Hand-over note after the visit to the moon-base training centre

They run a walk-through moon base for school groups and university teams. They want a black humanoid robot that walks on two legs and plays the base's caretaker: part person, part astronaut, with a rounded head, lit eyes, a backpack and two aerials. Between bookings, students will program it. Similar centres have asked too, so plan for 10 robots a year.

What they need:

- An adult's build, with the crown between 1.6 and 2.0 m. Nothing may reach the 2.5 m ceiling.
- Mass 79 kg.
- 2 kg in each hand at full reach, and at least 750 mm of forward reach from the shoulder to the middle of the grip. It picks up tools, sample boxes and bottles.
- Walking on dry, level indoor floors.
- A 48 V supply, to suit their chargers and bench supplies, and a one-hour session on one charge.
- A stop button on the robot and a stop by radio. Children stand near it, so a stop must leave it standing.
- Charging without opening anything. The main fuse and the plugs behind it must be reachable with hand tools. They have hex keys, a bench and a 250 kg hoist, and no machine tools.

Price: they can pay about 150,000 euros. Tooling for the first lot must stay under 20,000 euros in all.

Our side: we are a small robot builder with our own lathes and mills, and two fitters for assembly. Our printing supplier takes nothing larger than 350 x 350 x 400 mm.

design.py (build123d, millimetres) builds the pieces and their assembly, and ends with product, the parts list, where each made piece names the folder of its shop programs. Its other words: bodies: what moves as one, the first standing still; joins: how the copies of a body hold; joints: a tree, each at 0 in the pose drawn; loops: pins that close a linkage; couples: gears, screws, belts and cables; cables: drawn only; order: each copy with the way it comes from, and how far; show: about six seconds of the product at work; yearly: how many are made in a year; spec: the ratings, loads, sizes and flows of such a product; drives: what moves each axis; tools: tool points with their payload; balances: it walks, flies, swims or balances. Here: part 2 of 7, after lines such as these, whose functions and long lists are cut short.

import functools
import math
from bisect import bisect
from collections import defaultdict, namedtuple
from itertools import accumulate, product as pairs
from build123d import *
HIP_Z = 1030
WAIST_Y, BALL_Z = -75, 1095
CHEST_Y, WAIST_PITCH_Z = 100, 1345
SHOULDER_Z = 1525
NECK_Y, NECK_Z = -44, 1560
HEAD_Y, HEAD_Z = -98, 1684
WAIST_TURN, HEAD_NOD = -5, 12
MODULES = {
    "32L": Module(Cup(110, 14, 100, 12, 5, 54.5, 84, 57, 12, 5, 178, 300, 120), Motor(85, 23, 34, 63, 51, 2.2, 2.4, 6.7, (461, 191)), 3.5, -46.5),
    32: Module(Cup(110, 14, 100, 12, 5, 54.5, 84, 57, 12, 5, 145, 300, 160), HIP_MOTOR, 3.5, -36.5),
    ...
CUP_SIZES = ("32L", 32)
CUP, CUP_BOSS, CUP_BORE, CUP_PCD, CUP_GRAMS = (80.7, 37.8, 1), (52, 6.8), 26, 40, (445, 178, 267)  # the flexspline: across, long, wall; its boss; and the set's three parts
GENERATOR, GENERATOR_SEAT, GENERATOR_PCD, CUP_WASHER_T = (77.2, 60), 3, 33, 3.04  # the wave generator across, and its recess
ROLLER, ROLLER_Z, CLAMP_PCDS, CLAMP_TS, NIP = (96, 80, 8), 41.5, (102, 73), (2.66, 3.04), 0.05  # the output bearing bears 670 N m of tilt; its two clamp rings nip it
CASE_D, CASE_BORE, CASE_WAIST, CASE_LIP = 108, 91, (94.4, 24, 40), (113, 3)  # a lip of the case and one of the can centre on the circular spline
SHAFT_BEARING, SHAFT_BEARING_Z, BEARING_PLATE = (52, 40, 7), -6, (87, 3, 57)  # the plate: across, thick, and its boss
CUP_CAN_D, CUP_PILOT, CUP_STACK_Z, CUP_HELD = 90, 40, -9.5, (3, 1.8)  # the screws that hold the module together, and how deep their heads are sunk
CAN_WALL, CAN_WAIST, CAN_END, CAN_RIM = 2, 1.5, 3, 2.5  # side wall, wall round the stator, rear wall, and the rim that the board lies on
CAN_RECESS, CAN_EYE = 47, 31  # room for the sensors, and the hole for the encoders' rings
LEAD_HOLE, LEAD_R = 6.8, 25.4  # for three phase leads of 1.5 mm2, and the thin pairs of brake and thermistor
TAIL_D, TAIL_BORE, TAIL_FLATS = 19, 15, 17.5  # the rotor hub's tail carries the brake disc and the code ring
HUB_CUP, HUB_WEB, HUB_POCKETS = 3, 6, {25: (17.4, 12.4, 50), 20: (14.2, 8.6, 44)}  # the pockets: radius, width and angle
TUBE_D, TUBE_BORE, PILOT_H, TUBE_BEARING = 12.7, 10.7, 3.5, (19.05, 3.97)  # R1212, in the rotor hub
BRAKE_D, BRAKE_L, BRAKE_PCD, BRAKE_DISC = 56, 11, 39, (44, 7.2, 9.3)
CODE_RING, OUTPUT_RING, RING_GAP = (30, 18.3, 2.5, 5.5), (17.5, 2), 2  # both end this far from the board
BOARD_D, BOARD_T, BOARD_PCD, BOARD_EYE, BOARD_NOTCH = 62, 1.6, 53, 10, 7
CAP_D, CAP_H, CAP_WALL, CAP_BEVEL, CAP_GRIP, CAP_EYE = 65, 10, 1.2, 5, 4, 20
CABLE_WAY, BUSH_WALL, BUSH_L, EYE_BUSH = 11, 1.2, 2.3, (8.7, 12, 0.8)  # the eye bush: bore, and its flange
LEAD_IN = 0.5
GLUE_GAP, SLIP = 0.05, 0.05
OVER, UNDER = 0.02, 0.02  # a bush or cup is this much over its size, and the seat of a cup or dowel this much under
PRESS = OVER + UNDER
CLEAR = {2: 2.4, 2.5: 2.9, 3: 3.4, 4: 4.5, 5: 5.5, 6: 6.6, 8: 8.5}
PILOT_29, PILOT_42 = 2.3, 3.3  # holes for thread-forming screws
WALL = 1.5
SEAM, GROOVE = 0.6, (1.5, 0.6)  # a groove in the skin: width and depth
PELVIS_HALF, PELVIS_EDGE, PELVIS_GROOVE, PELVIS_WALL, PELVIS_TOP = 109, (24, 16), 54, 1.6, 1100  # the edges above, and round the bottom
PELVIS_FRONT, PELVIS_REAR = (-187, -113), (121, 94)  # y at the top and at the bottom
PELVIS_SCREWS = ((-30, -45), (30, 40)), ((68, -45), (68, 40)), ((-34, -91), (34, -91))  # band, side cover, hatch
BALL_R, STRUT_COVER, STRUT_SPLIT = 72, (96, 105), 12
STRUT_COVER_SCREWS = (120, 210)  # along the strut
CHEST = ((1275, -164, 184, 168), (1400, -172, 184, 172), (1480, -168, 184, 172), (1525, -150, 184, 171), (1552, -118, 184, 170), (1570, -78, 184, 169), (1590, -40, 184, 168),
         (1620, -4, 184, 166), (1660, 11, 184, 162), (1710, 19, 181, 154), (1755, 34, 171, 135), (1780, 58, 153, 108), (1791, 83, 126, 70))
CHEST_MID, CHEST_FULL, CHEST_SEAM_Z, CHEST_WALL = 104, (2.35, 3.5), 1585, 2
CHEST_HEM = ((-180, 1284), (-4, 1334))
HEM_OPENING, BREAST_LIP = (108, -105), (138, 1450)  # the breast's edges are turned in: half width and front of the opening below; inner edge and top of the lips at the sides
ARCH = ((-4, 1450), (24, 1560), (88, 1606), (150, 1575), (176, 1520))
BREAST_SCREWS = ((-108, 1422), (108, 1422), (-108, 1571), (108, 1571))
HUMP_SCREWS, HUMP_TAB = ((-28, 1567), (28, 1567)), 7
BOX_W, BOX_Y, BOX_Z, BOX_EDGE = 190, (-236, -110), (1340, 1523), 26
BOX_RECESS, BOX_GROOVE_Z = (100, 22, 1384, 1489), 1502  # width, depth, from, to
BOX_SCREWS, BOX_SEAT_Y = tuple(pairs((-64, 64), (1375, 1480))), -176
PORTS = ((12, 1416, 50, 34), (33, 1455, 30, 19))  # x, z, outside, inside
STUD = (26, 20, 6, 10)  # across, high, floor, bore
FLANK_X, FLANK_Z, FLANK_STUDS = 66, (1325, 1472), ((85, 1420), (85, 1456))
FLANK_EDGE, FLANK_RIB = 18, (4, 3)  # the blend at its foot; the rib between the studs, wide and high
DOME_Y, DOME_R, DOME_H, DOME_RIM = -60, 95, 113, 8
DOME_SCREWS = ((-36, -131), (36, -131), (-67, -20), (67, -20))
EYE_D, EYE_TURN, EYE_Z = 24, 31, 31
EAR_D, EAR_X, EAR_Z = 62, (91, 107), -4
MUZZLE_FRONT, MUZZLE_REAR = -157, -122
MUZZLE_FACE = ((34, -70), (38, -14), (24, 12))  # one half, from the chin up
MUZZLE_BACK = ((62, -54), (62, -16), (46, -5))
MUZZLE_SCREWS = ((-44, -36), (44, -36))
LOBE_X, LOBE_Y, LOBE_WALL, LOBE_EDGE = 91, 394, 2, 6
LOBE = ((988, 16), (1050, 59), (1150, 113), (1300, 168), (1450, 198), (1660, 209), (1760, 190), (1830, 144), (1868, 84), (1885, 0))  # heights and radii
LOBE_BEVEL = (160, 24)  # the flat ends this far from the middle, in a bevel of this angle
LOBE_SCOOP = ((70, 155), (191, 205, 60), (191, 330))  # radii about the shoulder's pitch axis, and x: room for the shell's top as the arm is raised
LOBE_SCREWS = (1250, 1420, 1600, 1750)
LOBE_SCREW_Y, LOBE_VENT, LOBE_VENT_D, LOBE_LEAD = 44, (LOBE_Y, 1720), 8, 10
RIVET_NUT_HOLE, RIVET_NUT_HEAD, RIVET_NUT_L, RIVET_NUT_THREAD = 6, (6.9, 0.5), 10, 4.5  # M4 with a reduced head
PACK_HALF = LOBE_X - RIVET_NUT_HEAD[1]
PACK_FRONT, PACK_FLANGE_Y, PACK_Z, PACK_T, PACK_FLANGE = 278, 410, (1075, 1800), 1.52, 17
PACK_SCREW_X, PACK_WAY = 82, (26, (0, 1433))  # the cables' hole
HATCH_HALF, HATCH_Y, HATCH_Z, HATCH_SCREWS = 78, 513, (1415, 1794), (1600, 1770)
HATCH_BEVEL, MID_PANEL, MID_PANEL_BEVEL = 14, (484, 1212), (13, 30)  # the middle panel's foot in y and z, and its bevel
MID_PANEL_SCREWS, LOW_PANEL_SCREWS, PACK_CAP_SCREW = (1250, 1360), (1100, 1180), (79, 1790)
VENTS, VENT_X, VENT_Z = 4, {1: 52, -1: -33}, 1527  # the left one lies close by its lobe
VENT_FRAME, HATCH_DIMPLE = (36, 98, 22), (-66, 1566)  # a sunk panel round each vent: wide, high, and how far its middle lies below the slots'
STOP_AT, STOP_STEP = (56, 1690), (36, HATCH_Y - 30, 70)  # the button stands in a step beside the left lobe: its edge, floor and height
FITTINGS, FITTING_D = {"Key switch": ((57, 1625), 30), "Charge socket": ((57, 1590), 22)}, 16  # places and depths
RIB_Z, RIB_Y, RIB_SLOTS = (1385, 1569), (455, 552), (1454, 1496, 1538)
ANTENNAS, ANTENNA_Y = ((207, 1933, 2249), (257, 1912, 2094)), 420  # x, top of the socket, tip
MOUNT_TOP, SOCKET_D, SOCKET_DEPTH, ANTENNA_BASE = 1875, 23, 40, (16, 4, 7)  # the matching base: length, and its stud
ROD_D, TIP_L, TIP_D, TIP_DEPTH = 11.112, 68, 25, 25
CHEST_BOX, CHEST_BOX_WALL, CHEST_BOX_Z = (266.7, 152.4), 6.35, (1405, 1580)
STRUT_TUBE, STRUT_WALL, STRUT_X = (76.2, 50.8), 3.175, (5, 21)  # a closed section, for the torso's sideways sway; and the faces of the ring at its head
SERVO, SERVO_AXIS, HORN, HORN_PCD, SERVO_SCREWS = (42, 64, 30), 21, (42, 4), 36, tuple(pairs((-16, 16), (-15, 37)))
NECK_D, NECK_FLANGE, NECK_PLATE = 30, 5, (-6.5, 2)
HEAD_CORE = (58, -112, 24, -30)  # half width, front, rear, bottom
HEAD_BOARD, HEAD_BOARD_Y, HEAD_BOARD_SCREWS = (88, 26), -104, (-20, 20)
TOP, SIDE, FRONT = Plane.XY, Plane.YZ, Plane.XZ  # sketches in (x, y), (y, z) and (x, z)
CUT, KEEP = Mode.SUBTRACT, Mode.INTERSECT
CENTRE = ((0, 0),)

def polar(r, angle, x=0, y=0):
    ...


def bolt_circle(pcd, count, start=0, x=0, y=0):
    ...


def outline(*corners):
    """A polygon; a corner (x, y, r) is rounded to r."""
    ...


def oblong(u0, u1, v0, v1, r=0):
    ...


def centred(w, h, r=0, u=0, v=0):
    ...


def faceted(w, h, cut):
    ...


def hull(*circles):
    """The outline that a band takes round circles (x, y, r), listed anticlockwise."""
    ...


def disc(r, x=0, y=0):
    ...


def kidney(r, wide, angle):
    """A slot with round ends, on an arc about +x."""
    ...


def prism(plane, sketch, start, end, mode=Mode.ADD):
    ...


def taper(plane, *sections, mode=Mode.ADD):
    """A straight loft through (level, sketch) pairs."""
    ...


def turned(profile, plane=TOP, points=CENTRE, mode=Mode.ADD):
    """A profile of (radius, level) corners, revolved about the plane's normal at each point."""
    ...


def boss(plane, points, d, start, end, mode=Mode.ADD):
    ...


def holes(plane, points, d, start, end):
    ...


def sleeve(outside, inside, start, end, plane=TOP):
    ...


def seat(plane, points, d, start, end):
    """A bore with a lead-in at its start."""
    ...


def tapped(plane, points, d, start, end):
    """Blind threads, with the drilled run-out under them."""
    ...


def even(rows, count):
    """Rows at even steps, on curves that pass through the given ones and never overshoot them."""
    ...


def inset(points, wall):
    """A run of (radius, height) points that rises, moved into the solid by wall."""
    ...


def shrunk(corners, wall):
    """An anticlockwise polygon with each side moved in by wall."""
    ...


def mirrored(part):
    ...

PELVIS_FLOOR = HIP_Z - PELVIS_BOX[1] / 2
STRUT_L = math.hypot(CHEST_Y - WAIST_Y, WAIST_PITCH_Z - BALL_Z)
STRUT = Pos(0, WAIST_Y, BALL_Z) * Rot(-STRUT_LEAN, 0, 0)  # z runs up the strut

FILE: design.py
def pelvis_body(wall=0):
    bottom = PELVIS_FLOOR - PELVIS_WALL
    corners = ((PELVIS_FRONT[1], bottom), (PELVIS_REAR[1], bottom), (PELVIS_REAR[0], PELVIS_TOP), (PELVIS_FRONT[0], PELVIS_TOP))
    with BuildPart() as body:
        prism(SIDE, outline(*shrunk(corners, wall)), wall - PELVIS_HALF, PELVIS_HALF - wall)
        fillet(body.edges() - body.edges().group_by(Axis.Z)[0], PELVIS_EDGE[0] - wall)
        fillet(body.faces().sort_by(Axis.Z)[0].edges(), PELVIS_EDGE[1] - wall)
    return body.part


def pelvis_cover(x0, x1, screws, y0=-250, y1=250):
    outer, room = pelvis_body(), pelvis_body(PELVIS_WALL)
    with BuildPart() as cover:
        add(outer)
        add(room, mode=CUT)
        prism(SIDE, oblong(y0, y1, HIP_Z - 100, HIP_Z + 100), x0, x1, KEEP)
        holes(TOP, [(0, WAIST_Y)], MODULES[20].gear.od + 2, HIP_Z, PELVIS_TOP)
        holes(SIDE, [(0, HIP_Z)], MODULES[25].gear.body + 2, PELVIS_HALF - 10, PELVIS_HALF)
        holes(TOP, screws, CLEAR[4], 0, HIP_Z)
    return cover.part


def make_pelvis_band():
    return pelvis_cover(SEAM - PELVIS_GROOVE, PELVIS_GROOVE - SEAM, PELVIS_SCREWS[0], y0=WAIST_Y + 0.1)


def make_pelvis_hatch():
    """The band's front, before the junction box. It parts under the waist's ball"""
    return pelvis_cover(SEAM - PELVIS_GROOVE, PELVIS_GROOVE - SEAM, PELVIS_SCREWS[2], y1=WAIST_Y - 0.1)


def make_pelvis_cover_left():
    return pelvis_cover(PELVIS_GROOVE + SEAM, PELVIS_HALF, PELVIS_SCREWS[1])


def make_pelvis_cover_right():
    return mirrored(make_pelvis_cover_left())


def strut_body(wall=0):
    with BuildPart() as body:
        Sphere(BALL_R - wall, rotation=(0, 0, 90))
        prism(TOP, centred(STRUT_COVER[0] - 2 * wall, STRUT_COVER[1] - 2 * wall, 10 - wall), -50, STRUT_L - 30 + wall)
    return body.part


def strut_cover(y0, y1):
    """The ball and the strut's skin, in the strut's coordinates."""
    outer, room = strut_body(), strut_body(WALL)
    with BuildPart() as cover:
        add(outer)
        add(room, mode=CUT)
        prism(Plane(STRUT.inverse() * Pos(0, WAIST_Y, PELVIS_TOP + 1.5)), centred(400, 400), -200, 0, CUT)
        holes(SIDE, [(0, STRUT_L)], MODULES[25].gear.od + 8, -60, 60)
        prism(TOP, oblong(-100, 100, y0, y1), -100, STRUT_L, KEEP)
    return cover.part


def make_strut_cover():
    plain, screws, face = strut_cover(-100, STRUT_COVER[1] / 2 - STRUT_SPLIT), [(0, z) for z in STRUT_COVER_SCREWS], STRUT_TUBE[0] / 2
    with BuildPart() as cover:
        add(plain)
        boss(SIDE, screws, 10, face, STRUT_COVER[0] / 2 - 1)
        holes(SIDE, screws, CLEAR[3], face, 60)
        holes(SIDE, screws, 6.4, face + 3, 60)
    return cover.part


def make_strut_lid():
    plain, screws, face = strut_cover(STRUT_COVER[1] / 2 - STRUT_SPLIT + 0.2, 100), [(0, z) for z in STRUT_COVER_SCREWS], STRUT_TUBE[1] / 2
    with BuildPart() as lid:
        add(plain)
        boss(FRONT, screws, 10, face, STRUT_COVER[1] / 2 - 1)
        holes(FRONT, screws, CLEAR[3], face, 60)
        holes(FRONT, screws, 6.4, face + 3, 60)
    return lid.part


# ---------------------------------------------------------------- Chest, in the robot's coordinates with the waist straight
CHEST_BOX_Y = (CHEST_Y - CHEST_BOX[1] / 2, CHEST_Y + CHEST_BOX[1] / 2)


def chest_section(z, front, rear, half):
    """Two superellipses that meet at the widest line."""
    edges = []
    for deep, power in zip((front - CHEST_MID, rear - CHEST_MID), CHEST_FULL):
        turns = [k * math.pi / 400 for k in range(401)]
        fine = [Vector(half * math.copysign(abs(math.cos(t)) ** (2 / power), math.cos(t)), CHEST_MID + deep * (math.sin(t) ** (2 / power) if 0 < k < 400 else 0), z) for k, t in enumerate(turns)]
        run = [0, *accumulate((b - a).length for a, b in zip(fine, fine[1:]))]
        spots = [(bisect(run, s := run[-1] * k / 12) - 1, s) for k in range(1, 12)]
        points = [fine[0], *(fine[i] + (fine[i + 1] - fine[i]) * ((s - run[i]) / (run[i + 1] - run[i])) for i, s in spots), fine[-1]]
        edges.append(Edge.make_spline(points, [Vector(0, way * math.copysign(run[-1] / 12, deep), 0) for way in (1, -1)], parameters=list(range(13)), scale=False))
    return Wire(edges)


@functools.cache
def chest_body(wall=0):
    rows, sections = even(CHEST, 44), []
    for k, (z, *sizes) in enumerate(rows):
        below, above, drop = rows[max(k - 1, 0)], rows[min(k + 1, len(rows) - 1)], min(0, CHEST[-1][0] - wall - z)
        slopes = [(b - a) / (above[0] - below[0]) for a, b in zip(below[1:], above[1:])]
        sections.append(chest_section(z + drop, *(size + slope * drop + way * wall * math.hypot(1, slope) for size, slope, way in zip(sizes, slopes, (1, -1, -1)))))
    return Solid.make_loft(sections)


def chest_openings():
    """The hem, the arches and the open back, as a side sketch."""
    (y0, z0), (y1, z1) = CHEST_HEM
    arch = Edge.make_spline(ARCH, [(0, 1), (0, -1)])
    corners = [ARCH[-1], (ARCH[-1][0], 1200), (y0, 1200), (y0, z0), (y1, z1), ARCH[0]]
    return Face(Wire([arch, *(Edge.make_line(a, b) for a, b in zip(corners, corners[1:]))]))


def make_breast_shell():
    (y0, z0), (y1, z1) = CHEST_HEM
    with BuildPart() as lips:
        prism(SIDE, outline((y0, z0 - 5), (y1 + 5, z1 - 5), (y1 + 5, BREAST_LIP[1]), (y1 - CHEST_WALL, BREAST_LIP[1]), (y1 - CHEST_WALL, z1 + CHEST_WALL), (y0, z0 + CHEST_WALL)), -200, 200)
        prism(TOP, oblong(-HEM_OPENING[0], HEM_OPENING[0], HEM_OPENING[1], 50, 4), z0 - 10, BREAST_LIP[1], CUT)
        prism(TOP, oblong(-BREAST_LIP[0], BREAST_LIP[0], y1 - 5, 50), z1 + CHEST_WALL + 1, BREAST_LIP[1], CUT)
    with BuildPart() as room:
        add(chest_body(CHEST_WALL))
        add(lips.part, mode=CUT)
        holes(FRONT, BREAST_SCREWS, 13, -200, 60)  # posts to the chest frame
    with BuildPart() as shell:
        add(chest_body())
        add(room.part, mode=CUT)
        prism(TOP, oblong(-200, 200, -200, CHEST_BOX_Y[0]), CHEST[0][0] + 4, CHEST_SEAM_Z, KEEP)
        for x0, x1 in ((-200, -125), (125, 200)):
            prism(SIDE, chest_openings(), x0, x1, CUT)
        prism(SIDE, outline(*CHEST_HEM, (y1, z1 + 10), (30, z1 + 10), (30, 1200), (y0, 1200)), -130, 130, CUT)
        prism(TOP, hull((0, NECK_Y - 2, NECK_D / 2 + 11), (0, 0, NECK_D / 2 + 11)), NECK_Z - 10, CHEST_SEAM_Z, CUT)
        holes(FRONT, BREAST_SCREWS, PILOT_42, CHEST_BOX_Y[0], CHEST_BOX_Y[0] - 14)
        boss(FRONT, BOX_SCREWS, 12, BOX_SEAT_Y, BOX_SEAT_Y + 24)  # seats of the chest box
        holes(FRONT, BOX_SCREWS, 3.2, BOX_SEAT_Y, -120)
        holes(FRONT, BOX_SCREWS, 6.6, BOX_SEAT_Y + 4, -120)
        holes(FRONT, [(20, 1432)], 60, -200, -120)  # cable way
    return shell.part


def make_hump_shell():
    """Parted from the breast to fit the sintering machine"""
    with BuildPart() as shell:
        add(chest_body())
        add(chest_body(CHEST_WALL), mode=CUT)
        prism(TOP, centred(400, 500), CHEST_SEAM_Z + 0.2, CHEST[-1][0] + 1, KEEP)
        prism(SIDE, chest_openings(), -200, 200, CUT)
        holes(TOP, [(0, NECK_Y - 5)], NECK_D + 22, CHEST_SEAM_Z, CHEST_SEAM_Z + 18)
        for x, z in HUMP_SCREWS:  # tabs on the chest frame's back
            prism(FRONT, centred(20, 56, 5, x, z + 20), CHEST_BOX_Y[1], CHEST_BOX_Y[1] + HUMP_TAB)
        holes(FRONT, HUMP_SCREWS, CLEAR[4], CHEST_BOX_Y[1], CHEST_BOX_Y[1] + HUMP_TAB)
    return shell.part


PORT_Y = BOX_Y[0] + BOX_RECESS[1]  # the floor of the chest box's recess


def chest_box_body(wall=0):
    wide, _, z0, z1 = BOX_RECESS
    with BuildPart() as body:
        prism(FRONT, oblong(wall - BOX_W / 2, BOX_W / 2 - wall, BOX_Z[0] + wall, BOX_Z[1] - wall), BOX_Y[0] + wall, BOX_Y[1] + wall)
        fillet(body.edges() - body.edges().group_by(Axis.Y)[-1], BOX_EDGE - wall)
        recess = ((BOX_Y[0] - 1, z0 - 22), (PORT_Y, z0 + 2, 10), (PORT_Y, z1 - 12, 4), (BOX_Y[0] - 1, z1))
        prism(SIDE, outline(*shrunk(recess, -wall)), -wide / 2 - wall, wide / 2 + wall, CUT)
    return body.part


def make_chest_box():
    outer, plain = chest_box_body(), chest_box_body(WALL)
    with BuildPart() as room:
        add(plain)
        holes(FRONT, BOX_SCREWS, 9, BOX_Y[0], BOX_SEAT_Y)
    with BuildPart() as grooves:
        for side in (-1, 1):  # two run on from the recess, up and down, and one crosses above it
            for z0, z1 in ((BOX_Z[0] - 1, BOX_RECESS[2] - 23), (BOX_RECESS[3] + 1, BOX_Z[1] + 1)):
                prism(SIDE, oblong(BOX_Y[0] - 1, BOX_Y[0] + 2 * BOX_EDGE, z0, z1), side * BOX_RECESS[0] / 2, side * (BOX_RECESS[0] / 2 + GROOVE[0]))
        prism(FRONT, centred(BOX_RECESS[0] + GROOVE[0], GROOVE[0], 0, 0, BOX_GROOVE_Z), BOX_Y[0] - 1, BOX_Y[0] + 4)
        add(chest_box_body(GROOVE[1]), mode=CUT)
    with BuildPart() as box:
        add(outer)
        add(grooves.part, mode=CUT)
        add(room.part, mode=CUT)
        add(chest_body().moved(Pos(0, -0.6, 0)), mode=CUT)
        holes(FRONT, BOX_SCREWS, PILOT_29, BOX_SEAT_Y, BOX_SEAT_Y - 11)
        for x, z, _, inside in PORTS:
            holes(FRONT, [(x, z)], inside + 4 + 0.2, PORT_Y - 1, PORT_Y + 5)
    return box.part


def port_ring(outside, inside):
    with BuildPart() as ring:
        r, bore = outside / 2, inside / 2
        turned([(bore, -8), (bore + 1.7, -8), (bore + 2, -7.7), (bore + 2, 0), (r, 0), (r, 3), (r - 2, 5), (bore + 2, 5), (bore, 3)])
    return ring.part


def make_camera_ring():
    return port_ring(*PORTS[0][2:])


def make_sensor_ring():
    return port_ring(*PORTS[1][2:])


def make_flank_cover():
    """The core that shows in the arch. Origin on the floor under the chest's middle."""
    x, half = CHEST_BOX[0] / 2 + 3, CHEST_BOX[1] / 2
    corners, rib = ((FLANK_X, FLANK_Z[0]), (x, FLANK_Z[0], FLANK_EDGE), (x, FLANK_Z[1]), (FLANK_X, FLANK_Z[1])), sum(z for _, z in FLANK_STUDS) / 2
    with BuildPart() as cover:
        prism(FRONT, outline(*corners), -half, half)
        prism(FRONT, outline(*shrunk(corners, WALL)), WALL - half, half - WALL, CUT)
        prism(SIDE, oblong(WALL - half, half - WALL, CHEST_BOX_Z[0], FLANK_Z[1]), x - 3, x - 1)
        prism(FRONT, centred(2 * FLANK_RIB[1], FLANK_RIB[0], 1.5, x, rib), -half, half)
        prism(TOP, oblong(0, x - 3, -half, half), CHEST_BOX_Z[0] - 0.5, FLANK_Z[1], CUT)
        holes(SIDE, [(side * (y - CHEST_Y), z) for y, z in FLANK_STUDS for side in (-1, 1)], CLEAR[5], x - 3, x)
    return cover.part


def make_flank_stud():
    """The bright knob that holds a flank cover."""
    r, high, floor, bore, hole = STUD[0] / 2, STUD[1], STUD[2], STUD[3] / 2, CLEAR[5] / 2
    with BuildPart() as stud:
        turned([(hole, 0), (r - 1, 0), (r, 1), (r, high - 2), (r - 2, high), (bore, high), (bore, floor), (hole, floor)])
    return stud.part


# ---------------------------------------------------------------- Head: origin on the pitch axis, level
def dome_body(wall=0):
    with BuildPart() as body:
        with BuildSketch(Plane.XZ):
            Ellipse(DOME_R - wall, DOME_H - wall)
            Rectangle(2 * DOME_R, 2 * DOME_H, align=(Align.MIN, Align.MIN), mode=KEEP)
        revolve(axis=Axis.Z)
    return body.part.moved(Pos(0, DOME_Y, DOME_RIM) * Rot(0, 0, 90))


def eye_place(side):
    """z points out of the eye, from the dome's face."""
    r = DOME_R * math.sqrt(1 - ((EYE_Z - DOME_RIM) / DOME_H) ** 2)
    return Pos(0, DOME_Y, EYE_Z) * Rot(0, 0, side * EYE_TURN) * Pos(0, -r, 0) * Rot(80, 0, 0)


def make_dome():
    outer, plain = dome_body(), dome_body(WALL)
    with BuildPart() as room:
        add(plain)
        for x, y in DOME_SCREWS:
            prism(TOP, hull((x, y, 4.5), (1.3 * x, DOME_Y + 1.3 * (y - DOME_Y), 3)), DOME_RIM, DOME_RIM + 12, CUT)
    with BuildPart() as dome:
        add(outer)
        add(room.part, mode=CUT)
        holes(TOP, DOME_SCREWS, PILOT_29, DOME_RIM, DOME_RIM + 10)
        for side in (-1, 1):
            holes(Plane(eye_place(side)), CENTRE, EYE_D + 0.2, -8, 3)
    return dome.part


def make_eye():
    r = EYE_D / 2
    with BuildPart() as eye:
        turned([(0, -6), (r, -6), (r, -0.5), (r - 4, 1.2, 12), (0, 1.2)])
    return eye.part


def make_ear():
    r, high = EAR_D / 2, EAR_X[1] - EAR_X[0]
    with BuildPart() as ear:
        turned([(0, high), (0, high - 3), (8.1, high - 3), (8.1, 0), (11, 0), (11, high - 3), (r - 8, high - 3), (r - 3, 0), (r, 0), (r - 6, high, 1.5)])
    return ear.part


def muzzle_body(wall=0):
    whole = lambda half: outline(*shrunk([*half, *((-x, z) for x, z in half[::-1])], wall))
    nose = [(x + (3 if k else 0), z) for k, (x, z) in enumerate(MUZZLE_FACE)]
    with BuildPart() as body:
        taper(FRONT, (MUZZLE_FRONT + wall, whole([MUZZLE_FACE[0], MUZZLE_FACE[1], (MUZZLE_FACE[1][0] - 4, MUZZLE_FACE[1][1] + 3)])), (MUZZLE_REAR + wall, whole(MUZZLE_BACK)))
        taper(FRONT, (MUZZLE_FRONT + wall, whole(MUZZLE_FACE)), (MUZZLE_REAR + wall, whole([(MUZZLE_FACE[0][0], MUZZLE_BACK[0][1] + 1), *nose[1:]])))
    return body.part


def make_muzzle():
    outer, plain = muzzle_body(), muzzle_body(WALL)
    with BuildPart() as room:
        add(plain)
        holes(FRONT, MUZZLE_SCREWS, 8, MUZZLE_FRONT, MUZZLE_REAR)
    with BuildPart() as muzzle:
        add(outer)
        add(room.part, mode=CUT)
        holes(TOP, [(0, DOME_Y)], 2 * DOME_R + 1, DOME_RIM - 3.3, 20)
        for side, y in pairs((-1, 1), (MUZZLE_FRONT + 11, MUZZLE_FRONT + 24)):  # sound slots
            prism(SIDE, centred(3.5, 18, 1, y, -31), side * 49 if y > MUZZLE_FRONT + 20 else side * 38, side * 70, CUT)
        holes(FRONT, MUZZLE_SCREWS, PILOT_29, MUZZLE_REAR, MUZZLE_REAR - 8)
    return muzzle.part


def make_head_frame():
    half, front, rear, bottom = HEAD_CORE
    servo_back, jaw = NECK_PLATE[1] + HORN[1] + SERVO[2], (-52, -30)
    with BuildPart() as frame:
        boss(TOP, [(0, DOME_Y)], 2 * DOME_R - 8, DOME_RIM - 3, DOME_RIM)
        prism(TOP, faceted(2 * half, rear - front, 16).moved(Pos(0, (front + rear) / 2)), bottom, DOME_RIM)
        prism(TOP, faceted(2 * half - 4, rear - front - 4, 15).moved(Pos(0, (front + rear) / 2)), bottom + 2, DOME_RIM, CUT)
        prism(TOP, oblong(-22, servo_back, -52, rear + 20), bottom, DOME_RIM - 3, CUT)  # the neck comes in here
        prism(TOP, oblong(-22, servo_back, -52, rear), bottom, DOME_RIM, CUT)
        prism(SIDE, oblong(-SERVO[1] + SERVO_AXIS - 4, SERVO_AXIS, bottom, SERVO[0] / 2, 3), servo_back, servo_back + 4)  # wall of the servo
        holes(SIDE, [(-y, x) for x, y in SERVO_SCREWS], CLEAR[2.5], servo_back, servo_back + 4)
        holes(SIDE, [(-y, x) for x, y in SERVO_SCREWS], 6, servo_back + 4, EAR_X[0] - 10)
        for side in (-1, 1):  # jaw bars, and the posts that carry the ears
            bar = ((EAR_X[0] + 6, 14), (EAR_X[0] - 6, 14), (EAR_X[0] - 6, -42), (MUZZLE_BACK[0][0] - 12, MUZZLE_REAR + 4), (MUZZLE_BACK[0][0] - 12, MUZZLE_REAR), (MUZZLE_BACK[0][0], MUZZLE_REAR), (EAR_X[0] + 6, -46))
            prism(TOP, outline(*((side * x, y) for x, y in bar)), jaw[0], jaw[1] - 2)
            prism(SIDE, hull((-12, jaw[0] + 2, 2), (12, jaw[0] + 2, 2), (0, -8, 12)), side * (EAR_X[0] - 6), side * EAR_X[0])
            prism(SIDE, oblong(-12, 12, bottom, bottom + 10), side * (half - 12), side * (EAR_X[0] - 3))
            holes(SIDE, [(0, EAR_Z)], EAR_D + 0.6, side * EAR_X[0], side * EAR_X[1])
            boss(SIDE, [(0, EAR_Z)], 16, side * (EAR_X[0] - 6), side * (EAR_X[1] - 3))
        prism(FRONT, oblong(-MUZZLE_BACK[0][0] + 6, MUZZLE_BACK[0][0] - 6, jaw[0], DOME_RIM - 2), MUZZLE_REAR, MUZZLE_REAR + 3)  # bulkhead behind the muzzle
        holes(FRONT, MUZZLE_SCREWS, 3.2, MUZZLE_REAR, MUZZLE_REAR + 3)
        holes(FRONT, [(0, -18)], 8, MUZZLE_REAR, front + 3)  # cable way
        holes(TOP, DOME_SCREWS, 3.2, DOME_RIM - 3, DOME_RIM)
        holes(SIDE, HORN_TOP_SCREWS[2:], 6, -EAR_X[1], -20)  # for the driver
        for x in HEAD_BOARD_SCREWS:  # posts of the head board
            prism(FRONT, oblong(x - 4, x + 4, bottom + 1, EYE_Z + 4, 3), HEAD_BOARD_Y, HEAD_BOARD_Y + 10)
        holes(FRONT, [(x, EYE_Z) for x in HEAD_BOARD_SCREWS], PILOT_29, HEAD_BOARD_Y, HEAD_BOARD_Y + 9)
    return frame.part


NECK_LEAN = math.degrees(math.atan2(NECK_Y - HEAD_Y, HEAD_Z - NECK_Z))
NECK_L = math.hypot(NECK_Y - HEAD_Y, HEAD_Z - NECK_Z)
HORN_BASE_SCREWS = [polar(HORN_PCD / 2, angle) for angle in (0, 45, 135, 180)]
HORN_TOP_SCREWS = bolt_circle(HORN_PCD, 4, 45)


def make_neck_post():
    """Origin on the yaw servo's horn."""
    lean, top = Plane(Rot(NECK_LEAN, 0, 0)), Plane(Pos(0, HEAD_Y - NECK_Y, HEAD_Z - NECK_Z) * Rot(HEAD_NOD, 0, 0) * SIDE.location)
    with BuildPart() as post:
        boss(lean, CENTRE, NECK_D, -10, NECK_L - 35)
        prism(TOP, centred(80, 80), -30, 1, CUT)
        boss(TOP, CENTRE, HORN[0], 0, NECK_FLANGE)
        prism(lean, oblong(*NECK_PLATE, -13, 13), NECK_L - 40, NECK_L)
        boss(top, CENTRE, HORN[0], *NECK_PLATE)
        holes(lean, [(7.5, 0)], 9, 12, NECK_L - 30)  # cable way
        holes(Plane(Pos(7, -8, 20) * Rot(-100, 0, 0)), CENTRE, 7.5, 0, 24)
        holes(TOP, HORN_BASE_SCREWS, CLEAR[2.5], 0, NECK_FLANGE)
        holes(top, HORN_TOP_SCREWS, CLEAR[2.5], *NECK_PLATE)
    return post.part


# ---------------------------------------------------------------- Backpack, in the robot's coordinates with the waist straight
@functools.cache
def lobe_body(side, wall=0):
    """Half a teardrop about z, on the +x side of its flat."""
    outer = Edge.make_spline([(r, z) for z, r in LOBE], [polar(1, 54), (-1, 0)])
    points = [(p.X, p.Y) for p in (outer @ (k / 40) for k in range(41))]
    points = [*inset(points, wall)[:-1], (0, LOBE[-1][0] - wall)]
    floor, reach = LOBE[0][0] - 2 + wall, 260
    corners = [points[-1], (0, floor), (points[0][0] - 3, floor), points[0]]
    profile = Face(Wire([Edge.make_spline(points), *(Edge.make_line(a, b) for a, b in zip(corners, corners[1:]))]))
    flat, angle = LOBE_BEVEL
    rise = (reach - flat) * math.tan(math.radians(angle))
    with BuildPart() as body:
        add(Solid.revolve(Plane.XZ * profile, 360, Axis.Z).moved(Rot(0, 0, 180)))
        prism(TOP, outline(*shrunk(((0, flat), (0, -flat), (rise, -reach), (reach, -reach), (reach, reach), (rise, reach)), wall)), 900, 2000, KEEP)
        scoop = [(r, x - LOBE_X, *rounding) for r, x, *rounding in LOBE_SCOOP]
        turned(shrunk([(10, scoop[0][1]), *scoop, (10, scoop[-1][1])], -wall), Plane((0, side * (CHEST_Y - LOBE_Y), SHOULDER_Z), (0, -side, 0), (1, 0, 0)), mode=CUT)
        fillet(body.edges().filter_by(GeomType.BSPLINE), LOBE_EDGE - wall)
    return body.part


def lobe_holes(side):
    """The rivet nuts' holes, and a vent that the antenna leads pass too"""
    return (RIVET_NUT_HOLE, [(-side * LOBE_SCREW_Y, z) for z in LOBE_SCREWS]), (LOBE_VENT_D, [(0, LOBE_VENT[1])])


def drilled_lobe(side):
    outer, room = lobe_body(side), lobe_body(side, LOBE_WALL)
    with BuildPart() as lobe:
        add(outer)
        add(room, mode=CUT)
        for d, points in lobe_holes(side):
            holes(SIDE, points, d, 0, LOBE_WALL + 1)
    return lobe.part


def make_lobe():
    return drilled_lobe(-1)


ANTENNA_HOLE = Pos(0, 0, 1831) * Rot(0, 0, 10) * Pos(143, 0, 0) * Rot(0, 48, 0)  # square to the skin, under the antennas' mount
MOUNT_EAR, MOUNT_NUTS = (14, 5, 18), [Rot(0, 0, turn) * Pos(144, 0, 1830) * Rot(0, 41, 0) for turn in (-2, 23)]  # the ears' width, thickness and reach, and their rivet nuts

def make_antenna_lobe():
    plain = drilled_lobe(1)
    with BuildPart() as lobe:
        add(plain)
        holes(Plane(ANTENNA_HOLE), CENTRE, LOBE_LEAD, -8, 4)  # way of the antenna leads
        for place in MOUNT_NUTS:
            holes(Plane(place), CENTRE, RIVET_NUT_HOLE, -8, 4)
    return lobe.part


def pack_panel(corners, half, edge, screws):
    """A box that is open toward the backpack's frame, with tabs on the frame's flanges."""
    def body(wall):
        with BuildPart() as solid:
            prism(SIDE, outline(*shrunk(corners, wall)), wall - half, half - wall)
            fillet([e for e in solid.edges() if e.bounding_box().max.Y > PACK_FLANGE_Y + 30], edge - wall)
        return solid.part

    outer, room = body(0), body(WALL)
    with BuildPart() as panel:
        add(outer)
        add(room, mode=CUT)
        prism(FRONT, centred(200, 1000, 0, 0, 1450), PACK_FLANGE_Y - 20, PACK_FLANGE_Y, CUT)
        for side, z in pairs((-1, 1), screws):
            prism(FRONT, centred(13, 16, 2, side * PACK_SCREW_X, z), PACK_FLANGE_Y, PACK_FLANGE_Y + 3)
        holes(FRONT, list(pairs((-PACK_SCREW_X, PACK_SCREW_X), screws)), CLEAR[3], PACK_FLANGE_Y, PACK_FLANGE_Y + 3)
    return panel.part


FAN, FAN_PCD = (40, 10), 32
FAN_SCREWS = [(x + k * FAN_PCD / 2, VENT_Z + k * FAN_PCD / 2) for x in VENT_X.values() for k in (-1, 1)]


def make_pack_hatch():
    y0, (x, floor, high), z = PACK_FLANGE_Y - 10, STOP_STEP, STOP_AT[1]
    plain = pack_panel(((y0, HATCH_Z[0]), (HATCH_Y - HATCH_BEVEL, HATCH_Z[0]), (HATCH_Y, HATCH_Z[0] + HATCH_BEVEL), (HATCH_Y, HATCH_Z[1]), (y0, HATCH_Z[1])), HATCH_HALF, 10, HATCH_SCREWS)
    with BuildPart() as hatch:
        add(plain)
        prism(TOP, outline((x - WALL, floor - WALL), (HATCH_HALF - 1, floor - WALL), (HATCH_HALF - 1, HATCH_Y - 1, 9), (x - WALL, HATCH_Y - 1)), z - high / 2 - WALL, z + high / 2 + WALL)
        prism(TOP, oblong(x, HATCH_HALF, floor, HATCH_Y), z - high / 2, z + high / 2, CUT)
        for side, k in pairs((-1, 1), range(VENTS)):
            prism(FRONT, centred(3.5, 44, 1.5, VENT_X[side] + (k - (VENTS - 1) / 2) * 7.5, VENT_Z), HATCH_Y - 2, HATCH_Y, CUT)
        for x_of in VENT_X.values():
            prism(FRONT, centred(*VENT_FRAME[:2], 4, x_of, VENT_Z - VENT_FRAME[2]), HATCH_Y - GROOVE[1] / 2, HATCH_Y, CUT)
        holes(FRONT, [HATCH_DIMPLE], 4, HATCH_Y - GROOVE[1] / 2, HATCH_Y)
        boss(FRONT, FAN_SCREWS, 6, HATCH_Y - 10, HATCH_Y - 1)
        holes(FRONT, FAN_SCREWS, PILOT_29, HATCH_Y - 10, HATCH_Y - 2.5)
        holes(FRONT, [STOP_AT], 22.3, floor - 2, floor)  # 22 mm panel cut-out of the stop button
        holes(FRONT, [at for at, _ in FITTINGS.values()], FITTING_D + 0.3, HATCH_Y - 2, HATCH_Y)  # 16 mm panel cut-outs
    return hatch.part


def make_pack_rib():
    """Origin on the hatch's side, at the height of the middle slot."""
    middle = RIB_SLOTS[1]
    with BuildPart() as rib:
        prism(SIDE, outline((RIB_Y[0], RIB_Z[0] - middle), (RIB_Y[1], RIB_Z[0] - middle, 14), (RIB_Y[1], RIB_Z[1] - middle, 6), (RIB_Y[0], RIB_Z[1] - middle)), 0, LOBE_X - HATCH_HALF - 1)
        prism(SIDE, oblong(RIB_Y[0] + 4, RIB_Y[1] - 56, RIB_Z[0] - middle + 4, RIB_Z[1] - middle - 4, 4), 0, 20, CUT)
        for z in RIB_SLOTS:
            prism(SIDE, oblong(RIB_Y[1] - 52, RIB_Y[1] + 5, z - middle - 12, z - middle + 12, 3), 0, 20, CUT)
    return rib.part


def make_pack_middle():
    y0, (y, z), (deep, high) = PACK_FLANGE_Y - 10, MID_PANEL, MID_PANEL_BEVEL
    corners = ((y0, z), (y - deep, z), (y + 4, z + high), (HATCH_Y - HATCH_BEVEL + 8, HATCH_Z[0] - 3), (y0, HATCH_Z[0] - 3))
    return pack_panel(corners, HATCH_HALF - 0.5, 14, MID_PANEL_SCREWS)


def make_pack_floor():
    half, top = PACK_HALF, 1208
    corners = ((PACK_FRONT, PACK_Z[0] - 1), (LOBE_Y - 10, 991), (440, 1036), (465, 1051), (473, 1070), (473, top), (PACK_FRONT, top))
    screws = list(pairs((-PACK_SCREW_X, PACK_SCREW_X), LOW_PANEL_SCREWS))
    with BuildPart() as floor:
        prism(SIDE, outline(*corners), -half, half)
        prism(SIDE, outline(*shrunk(corners, WALL)), WALL - half, half - WALL, CUT)
        prism(TOP, oblong(-100, 100, PACK_FRONT - 1, PACK_FLANGE_Y), PACK_Z[0] - 0.5, top, CUT)
        boss(FRONT, screws, 11, PACK_FLANGE_Y, 472)
        holes(FRONT, screws, CLEAR[3], PACK_FLANGE_Y, 474)
        holes(FRONT, screws, 6.6, PACK_FLANGE_Y + 3, 474)
        for side in (-1, 1):
            prism(FRONT, centred(2.5, 90, 0, side * 29, 1115), 473 - GROOVE[1], 474, CUT)
        prism(FRONT, centred(2 * half - 12, 2.5, 0, 0, 1076), 473 - GROOVE[1], 474, CUT)
        prism(FRONT, centred(56, 26, 3, 0, 1174), 472, 478)  # the latch's grip
    return floor.part


def make_pack_cap():
    half, low = PACK_HALF, PACK_Z[1] + 0.5
    corners = ((PACK_FRONT, low), (463, low), (463, 1862, 3), (PACK_FRONT + 22, 1860, 20), (PACK_FRONT, 1844, 6))
    with BuildPart() as cap:
        prism(SIDE, outline(*corners), -half, half)
        prism(SIDE, outline(*shrunk(corners, WALL)), WALL - half, half - WALL, CUT)
        prism(TOP, oblong(12 - half, half - 12, PACK_FRONT + 12, PACK_FLANGE_Y - 6), low, low + 2, CUT)
        for side in (-1, 1):  # tabs on the frame's front wall
            prism(FRONT, centred(14, 30, 3, side * PACK_CAP_SCREW[0], PACK_CAP_SCREW[1] + 6), PACK_FRONT + PACK_T, PACK_FRONT + PACK_T + 9)
        holes(FRONT, [(side * PACK_CAP_SCREW[0], PACK_CAP_SCREW[1]) for side in (-1, 1)], PILOT_29, PACK_FRONT + PACK_T, PACK_FRONT + PACK_T + 9)
    return cap.part


def make_antenna_mount():
    lobe, (wide, thick, reach) = lobe_body(1).moved(Pos(LOBE_X, LOBE_Y, 0.1)), MOUNT_EAR
    ears = [Plane(Pos(LOBE_X, LOBE_Y, 0) * place) for place in MOUNT_NUTS]
    with BuildPart() as mount:
        prism(TOP, hull(*((x, ANTENNA_Y, 19) for x, _, _ in ANTENNAS)), 1740, MOUNT_TOP)
        for ear, way in zip(ears, (1, -1)):
            prism(ear, hull((0, 0, wide / 2), (0, way * reach, wide / 2)), -3, thick)
        prism(TOP, hull(*((x, ANTENNA_Y, 15) for x, _, _ in ANTENNAS)), 1740, MOUNT_TOP - 4, CUT)
        add(lobe, mode=CUT)
        for ear in ears:
            holes(ear, CENTRE, RIVET_NUT_HEAD[0] + 0.6, -3, RIVET_NUT_HEAD[1])
            holes(ear, CENTRE, CLEAR[4], 0, thick)
        for x, top, _ in ANTENNAS:
            boss(TOP, [(x, ANTENNA_Y)], SOCKET_D, MOUNT_TOP, top)
            holes(TOP, [(x, ANTENNA_Y)], ROD_D + 0.2, top - SOCKET_DEPTH, top)
            holes(TOP, [(x, ANTENNA_Y)], 5, 1740, top)
    return mount.part


def antenna_length(k):
    return ANTENNAS[k][2] - TIP_L + TIP_DEPTH - (ANTENNAS[k][1] - SOCKET_DEPTH + ANTENNA_BASE[0])


def antenna_rod(k):
    """Half a wave long, and fed at its end by the stud of a matching base."""
    with BuildPart() as rod:
        boss(TOP, CENTRE, ROD_D, 0, antenna_length(k))
        tapped(TOP, CENTRE, ANTENNA_BASE[1], 0, ANTENNA_BASE[2] + 2)
    return rod.part


def make_long_antenna():
    return antenna_rod(0)


def make_short_antenna():
    return antenna_rod(1)


def make_antenna_tip():
    with BuildPart() as tip:
        turned([(0, TIP_DEPTH), (5.6, TIP_DEPTH), (5.6, 0), (7.5, 0), (TIP_D / 2 + 1.2, TIP_L / 2, 100), (6.5, TIP_L), (0, TIP_L)])
    return tip.part


# ---------------------------------------------------------------- Joint modules: z = 0 on the reducer's seat, the output toward +z
BOARD_SCREWS = bolt_circle(BOARD_PCD, 3, 30)
WIRE_HOLE, WIRE_R, SUPPLY_WIRES, MOTOR_WIRES = 2.15, 20, (129, 113), (210, 270, 330)  # soldered leads, and their angles
BRAKE_SCREWS = bolt_circle(BRAKE_PCD, 2)


def input_end(size):
    g = MODULES[size].gear
    return g.out + 1 - g.length


def stack_end(size):
    """The stator stack's face toward the rear."""
    return (CUP_STACK_Z if size in CUP_SIZES else input_end(size) - 2.5) - MODULES[size].motor.stack


def can_d(size):
    return CUP_CAN_D if size in CUP_SIZES else MODULES[size].gear.body + 2 * CAN_WALL


def board_z(wall_z):
    return wall_z - CAN_END - CAN_RIM


def lead_at(size):
    return 0, min(LEAD_R, MODULES[size].motor.od / 2 - 4.6)


def flange_holes(size):
    """The holes whose screws hold the module together, and those that hold it in its link."""
    g = MODULES[size].gear
    points = bolt_circle(g.pcd, g.holes)
    return points[1::4], [p for k, p in enumerate(points) if k % 4 != 1]


def can_profile(outside, inside, wall_z):
    """Closes a can's two sides with the rear wall that all cans share."""
    rear, recess = board_z(wall_z), wall_z - CAN_END
    return [*outside, (outside[-1][0], rear), (CAN_RECESS / 2, rear), (CAN_RECESS / 2, recess), (CAN_EYE / 2, recess), (CAN_EYE / 2, wall_z), (inside[-1][0], wall_z), *inside[::-1]]


def motor_can(size):
    g, m, flange, wall_z = MODULES[size]
    stack = stack_end(size)
    coil = stack - (m.length - m.stack) / 2 - 1
    spigot = (can_d(size) - SLIP) / 2
    tail = min(CAP_D / 2, spigot)
    waist, body, stator, room = max(m.od / 2 + CAN_WAIST, tail), (g.body + SLIP) / 2, (m.od + GLUE_GAP) / 2, min(m.od / 2 - 1, tail - CAN_WAIST)
    shoulder = -max(g.depth + 2.5, flange + 12)
    outside = [(g.od / 2, 0), (g.od / 2, -flange), (spigot, -flange), (spigot, shoulder), (waist, shoulder), (waist, coil - 2), (tail, coil - 2)]
    inside = [(body + LEAD_IN, 0), (body, -LEAD_IN), (body, -g.depth - 0.5), (stator + LEAD_IN, -g.depth - 0.5), (stator, -g.depth - 1), (stator, stack), (m.od / 2 - 1, stack), (m.od / 2 - 1, coil), (room, coil)]
    held, mounted = flange_holes(size)
    with BuildPart() as can:
        turned(can_profile(outside, inside, wall_z))
        holes(TOP, held, g.screw, -flange, 0)
        holes(TOP, mounted, CLEAR[g.screw], -flange, 0)
        holes(TOP, [lead_at(size)], LEAD_HOLE, board_z(wall_z), wall_z)
        if room > BRAKE_D / 2:
            holes(TOP, BOARD_SCREWS, 3, board_z(wall_z), wall_z)
            holes(TOP, BRAKE_SCREWS, CLEAR[3], board_z(wall_z), wall_z)
        else:
            tapped(TOP, BOARD_SCREWS, 3, board_z(wall_z), wall_z)
    return can.part


def hub_tail(wall_z):
    """Where the tail ends, on the step in the code ring."""
    return board_z(wall_z) + RING_GAP + CODE_RING[2]


def tail_profile(seat_r, seat_end, wall_z):
    end = hub_tail(wall_z)
    return [(seat_r, seat_end + LEAD_IN), (seat_r - LEAD_IN, seat_end), (TAIL_D / 2, seat_end), (TAIL_D / 2, end + 0.3), (TAIL_D / 2 - 0.3, end), (TAIL_BORE / 2, end)]


def brake_flats(wall_z, seat_end):
    for side in (-1, 1):
        prism(TOP, centred(20, 4, 0, 0, side * (TAIL_FLATS / 2 + 2)), hub_tail(wall_z), seat_end, CUT)


def hub_screws(size):
    return bolt_circle(MODULES[size].gear.in_pcd, 3)


def rotor_hub(size):
    """Size 14 is pressed on the input shaft; the others are screwed to it and have flats for the brake."""
    g, m, _, wall_z = MODULES[size]
    low, pressed = input_end(size), size == 14
    cup, collar, seat_r, seat_end = (g.input + (-2 * PRESS if pressed else SLIP)) / 2, max(g.input, m.bore) / 2 + 1.5, (m.bore - GLUE_GAP) / 2, stack_end(size) - 2
    with BuildPart() as hub:
        turned([(TAIL_BORE / 2, low), (cup, low), (cup, low + HUB_CUP - 0.3), (cup + 0.3, low + HUB_CUP), (collar, low + HUB_CUP), (collar, low - 0.5), (seat_r, low - 0.5), *tail_profile(seat_r, seat_end, wall_z)])
        seat(TOP, CENTRE, TUBE_BEARING[0], low, low - TUBE_BEARING[1])
        if size in HUB_POCKETS:
            for k in range(3):
                prism(TOP, kidney(*HUB_POCKETS[size]).moved(Rot(0, 0, 120 * k + 60)), seat_end, low - HUB_WEB, CUT)
        if not pressed:
            holes(TOP, hub_screws(size), CLEAR[3], seat_end, low)
            holes(TOP, hub_screws(size), 5.8, seat_end, low - HUB_WEB)
            brake_flats(wall_z, seat_end)
    return hub.part


def pilot_d(size):
    return CUP_PILOT if size in CUP_SIZES else MODULES[size].gear.shaft + 5


def pilot(size):
    """Sits in the output's recess, centres the next link and carries the cable tube."""
    g = MODULES[size].gear
    r, top, skirt = (pilot_d(size) - SLIP) / 2, g.out + PILOT_H, g.shaft / 2 + 0.75
    with BuildPart() as ring:
        turned([(skirt, g.out - 1), (r - 0.3, g.out - 1), (r, g.out - 0.7), (r, top - LEAD_IN), (r - LEAD_IN, top), ((TUBE_D + GLUE_GAP) / 2, top), ((TUBE_D + GLUE_GAP) / 2, g.out + 1.3), (skirt, g.out + 1.3)])
    return ring.part


def tube_ends(size):
    return board_z(MODULES[size].wall_z) + RING_GAP, MODULES[size].gear.out + PILOT_H - 0.2


def cable_tube(size):
    with BuildPart() as tube:
        sleeve(TUBE_D, TUBE_BORE, *tube_ends(size))
    return tube.part


def make_motor_can_25():
    return motor_can(25)


def make_motor_can_20():
    return motor_can(20)


def make_motor_can_17():
    return motor_can(17)


def make_motor_can_14():
    return motor_can(14)


def make_rotor_hub_25():
    return rotor_hub(25)


def make_rotor_hub_20():
    return rotor_hub(20)


def make_rotor_hub_17():
    return rotor_hub(17)


def make_rotor_hub_14():
    return rotor_hub(14)


def make_pilot_25():
    return pilot(25)


def make_pilot_20():
    return pilot(20)


def make_pilot_17():
    return pilot(17)


def make_pilot_14():
    return pilot(14)


def make_cable_tube_25():
    return cable_tube(25)


def make_cable_tube_20():
    return cable_tube(20)


def make_cable_tube_17():
    return cable_tube(17)


def make_cable_tube_14():
    return cable_tube(14)


CUP_SCREWS, GENERATOR_SCREWS = bolt_circle(CUP_PCD, 8, 22.5), bolt_circle(GENERATOR_PCD, 4, 45)
OUTER_CLAMP_SCREWS, INNER_CLAMP_SCREWS = bolt_circle(CLAMP_PCDS[0], 18, 5), bolt_circle(CLAMP_PCDS[1], 12, 15)
ROLLER_TOP = ROLLER_Z + ROLLER[2]
INNER_CLAMP_HEAD = ROLLER_TOP + 1


def cup_can(size):
    """The link's screws pass through its flange and the circular spline into the gear case."""
    g, m, flange, wall_z = MODULES[size]
    (lip, over), stack, (held, mounted) = CASE_LIP, stack_end(size), flange_holes(size)
    coil, spigot, waist, stator, plate = stack - (m.length - m.stack) / 2 - 1, (CUP_CAN_D - SLIP) / 2, m.od / 2 + CAN_WAIST, (m.od + GLUE_GAP) / 2, BEARING_PLATE[0] / 2
    outside = [(lip / 2, over), (lip / 2, -flange), (spigot, -flange), (spigot, -flange - 12), (waist, -flange - 12), (waist, coil - 2), (CAP_D / 2, coil - 2)]
    inside = [((g.od + OVER) / 2 + 0.3, over), ((g.od + OVER) / 2, over - 0.3), ((g.od + OVER) / 2, 0), (plate, 0), (plate, -BEARING_PLATE[1]), (stator + 0.3, -BEARING_PLATE[1]), (stator, -BEARING_PLATE[1] - 0.3),
              (stator, stack), (m.od / 2 - 1, stack), (m.od / 2 - 1, coil), (CAP_D / 2 - CAN_WAIST, coil)]
    with BuildPart() as can:
        turned(can_profile(outside, inside, wall_z))
        holes(TOP, mounted, CLEAR[g.screw], -flange, 0)
        holes(TOP, held, CLEAR[CUP_HELD[0]], -flange, 0)
        holes(TOP, held, 6, -flange, CUP_HELD[1] - flange)
        holes(TOP, [lead_at(size)], LEAD_HOLE, board_z(wall_z), wall_z)
        holes(TOP, BOARD_SCREWS, 3, board_z(wall_z), wall_z)
        holes(TOP, BRAKE_SCREWS, CLEAR[3], board_z(wall_z), wall_z)
    return can.part


def rotor_shaft(size):
    """Carries the wave generator, the rotor and the brake's disc on one ball bearing."""
    g, m, _, wall_z = MODULES[size]
    nose, journal, top, seat_r, seat_end = (CUP_BORE - OVER) / 2, (SHAFT_BEARING[1] + OVER) / 2, g.flange - 1, (m.bore - GLUE_GAP) / 2, stack_end(size) - 2
    with BuildPart() as shaft:
        turned([(TAIL_BORE / 2, top), (nose - LEAD_IN, top), (nose, top - LEAD_IN), (nose, GENERATOR_SEAT), (journal - LEAD_IN, GENERATOR_SEAT), (journal, GENERATOR_SEAT - LEAD_IN), (journal, SHAFT_BEARING_Z), (journal + 1.5, SHAFT_BEARING_Z),
                (journal + 1.5, SHAFT_BEARING_Z - 0.5), (seat_r + 1.5, SHAFT_BEARING_Z - 0.5), (seat_r + 1.5, CUP_STACK_Z + 2), (seat_r, CUP_STACK_Z + 2), *tail_profile(seat_r, seat_end, wall_z)])
        seat(TOP, CENTRE, TUBE_BEARING[0], top, top - TUBE_BEARING[1])
        tapped(TOP, GENERATOR_SCREWS, 3, GENERATOR_SEAT, GENERATOR_SEAT - 7)
        for k in range(3):
            prism(TOP, kidney(*HUB_POCKETS[25]).moved(Rot(0, 0, 120 * k + 60)), seat_end, CUP_STACK_Z + 1, CUT)
        brake_flats(wall_z, seat_end)
    return shaft.part


def make_motor_can_32l():
    return cup_can("32L")


def make_motor_can_32():
    return cup_can(32)


def make_rotor_shaft_32l():
    return rotor_shaft("32L")


def make_rotor_shaft_32():
    return rotor_shaft(32)


def make_cable_tube_32l():
    return cable_tube("32L")


def make_cable_tube_32():
    return cable_tube(32)


def make_gear_case():
    """Stands on the circular spline, and holds the output bearing in line with it."""
    g, (lip, over), (waist, low, high), (held, mounted) = MODULES[32].gear, CASE_LIP, CASE_WAIST, flange_holes(32)
    centre, top = (g.od + OVER) / 2, ROLLER_TOP - NIP
    with BuildPart() as case:
        turned([(centre + 0.3, g.flange - over), (lip / 2, g.flange - over), (lip / 2, g.flange + over), (CASE_D / 2, g.flange + over), (CASE_D / 2, low), (waist / 2, low), (waist / 2, high), (CASE_D / 2, high), (CASE_D / 2, top),
                (CASE_BORE / 2, top), (CASE_BORE / 2, g.flange), (centre, g.flange), (centre, g.flange - over + 0.3)])
        seat(TOP, CENTRE, ROLLER[0] + OVER, top, ROLLER_Z)
        holes(TOP, mounted, g.screw, g.flange, low)
        holes(TOP, held, CUP_HELD[0], g.flange, low)
        holes(TOP, OUTER_CLAMP_SCREWS, 3, high, top)
    return case.part


def make_output_flange():
    """The flexspline is screwed to its inner face, and the next link to its outer one."""
    g, floor, top = MODULES[32].gear, CUP[1], MODULES[32].gear.out + PILOT_H
    pilot, spigot, ring, journal, tube, low = (CUP_PILOT - SLIP) / 2, (CUP_BORE - OVER) / 2, CLAMP_PCDS[1] / 2 - 3.5, (ROLLER[1] - OVER) / 2, (TUBE_D + GLUE_GAP) / 2, CUP[1] - 4
    with BuildPart() as flange:
        turned([(spigot - 2, low), (spigot - LEAD_IN, low), (spigot, low + LEAD_IN), (spigot, floor), (CUP_BOSS[0] / 2, floor), (CUP_BOSS[0] / 2, floor + 1), (ring, floor + 1), (ring, ROLLER_Z + NIP), (journal - LEAD_IN, ROLLER_Z + NIP),
                (journal, ROLLER_Z + NIP + LEAD_IN), (journal, ROLLER_TOP), (g.face / 2, ROLLER_TOP), (g.face / 2, g.out), (pilot, g.out), (pilot, top - LEAD_IN), (pilot - LEAD_IN, top), (tube, top), (tube, g.out - 2), (spigot - 2, g.out - 2)])
        tapped(TOP, CUP_SCREWS, 6, floor, floor + 12)
        holes(TOP, bolt_circle(g.out_pcd, g.out_holes), g.out_screw, floor, g.out)
        holes(TOP, INNER_CLAMP_SCREWS, CLEAR[3], ROLLER_Z, g.out)
        holes(TOP, INNER_CLAMP_SCREWS, 5.8, INNER_CLAMP_HEAD, g.out)
    return flange.part


def make_outer_clamp():
    with BuildPart() as ring:
        sleeve(CASE_D + 1, CASE_BORE, 0, CLAMP_TS[0])
        holes(TOP, OUTER_CLAMP_SCREWS, CLEAR[3], 0, CLAMP_TS[0])
    return ring.part


def make_inner_clamp():
    with BuildPart() as ring:
        sleeve(MODULES[32].gear.face, CLAMP_PCDS[1] - 6.6, 0, CLAMP_TS[1])
        holes(TOP, INNER_CLAMP_SCREWS, 3, 0, CLAMP_TS[1])
    return ring.part


def make_cup_washer():
    """Spreads the screws' force over the flexspline's boss."""
    with BuildPart() as ring:
        sleeve(CUP_BOSS[0], CUP_BORE + 0.5, 0, CUP_WASHER_T)
        holes(TOP, CUP_SCREWS, CLEAR[6], 0, CUP_WASHER_T)
    return ring.part


def make_bearing_plate():
    """Its rim is shut in between the can and the circular spline, and it keeps the grease from the motor."""
    (across, thick, hub), top = BEARING_PLATE, SHAFT_BEARING_Z + SHAFT_BEARING[2]
    with BuildPart() as plate:
        sleeve(across - SLIP, SHAFT_BEARING[0] - 3, -thick, 0)
        prism(TOP, disc(CUP[0] / 2 + 1) - disc(hub / 2), -1, 0, CUT)  # room for the flexspline's rim
        sleeve(hub, SHAFT_BEARING[0] - 3, SHAFT_BEARING_Z, top + 1.2)
        seat(TOP, CENTRE, SHAFT_BEARING[0] + GLUE_GAP, SHAFT_BEARING_Z, top)
    return plate.part


def cable_bush(hole):
    """Lines a hole that a cable passes; z = 0 under its flange."""
    r, wall = hole / 2 - 0.1, BUSH_WALL
    with BuildPart() as bush:
        turned([(r - wall, -BUSH_L, 0.6), (r, -BUSH_L), (r, 0), (r + 2, 0), (r + 2, wall), (r - wall, wall, 1)])
    return bush.part


def make_cable_bush():
    return cable_bush(CABLE_WAY)


def make_pack_bush():
    return cable_bush(PACK_WAY[0])


def make_driver_board():
    """Its underside faces the encoders' rings."""
    with BuildPart() as board:
        sleeve(BOARD_D, BOARD_EYE, 0, BOARD_T)
        holes(TOP, BOARD_SCREWS, 3.2, 0, BOARD_T)
        holes(TOP, [polar(WIRE_R, angle) for angle in SUPPLY_WIRES + MOTOR_WIRES], WIRE_HOLE, 0, BOARD_T)
        prism(TOP, oblong(-BOARD_NOTCH / 2, BOARD_NOTCH / 2, LEAD_R - LEAD_HOLE / 2, 40, 1), 0, BOARD_T, CUT)  # way of the motor's and the brake's leads
    return board.part


def make_driver_cap():
    r, inner = CAP_D / 2, CAP_H - CAP_WALL
    with BuildPart() as room:
        turned([(0, 0), (r - CAP_WALL, 0), (r - CAP_WALL, CAP_H - CAP_BEVEL - 0.6), (r - CAP_BEVEL - 0.6, inner), (0, inner)])
        holes(TOP, BOARD_SCREWS, 7, BOARD_T, CAP_H)
        holes(TOP, BOARD_SCREWS, 8.4, BOARD_T + CAP_GRIP - 1.2, CAP_H)
    with BuildPart() as cap:
        turned([(0, 0), (r, 0), (r, CAP_H - CAP_BEVEL), (r - CAP_BEVEL, CAP_H), (0, CAP_H)])
        add(room.part, mode=CUT)
        holes(TOP, BOARD_SCREWS, CLEAR[3], 0, CAP_H)
        holes(TOP, BOARD_SCREWS, 6, BOARD_T + CAP_GRIP, CAP_H)
        prism(TOP, disc(CAP_EYE / 2) + oblong(-5, 5, 0, 40), BOARD_T, CAP_H, CUT)  # cable way
    return cap.part


# Where each module sits in its link's coordinates, how thick the next link is under its screws, the screws that a web leaves out, and the radius on which the harness turns into its tube.
Seat = namedtuple("Seat", "size at clock grip skip brake bend", defaults=[18])
TO_X, TO_Y, DOWN = Rot(0, 90, 0), Rot(-90, 0, 0), Rot(180, 0, 0)


def on_ring(size, face):
    """From a link's ring face to the module's seat."""
    return face + MODULES[size].can_flange


def output_at(size, face):
    return on_ring(size, face) + MODULES[size].gear.out
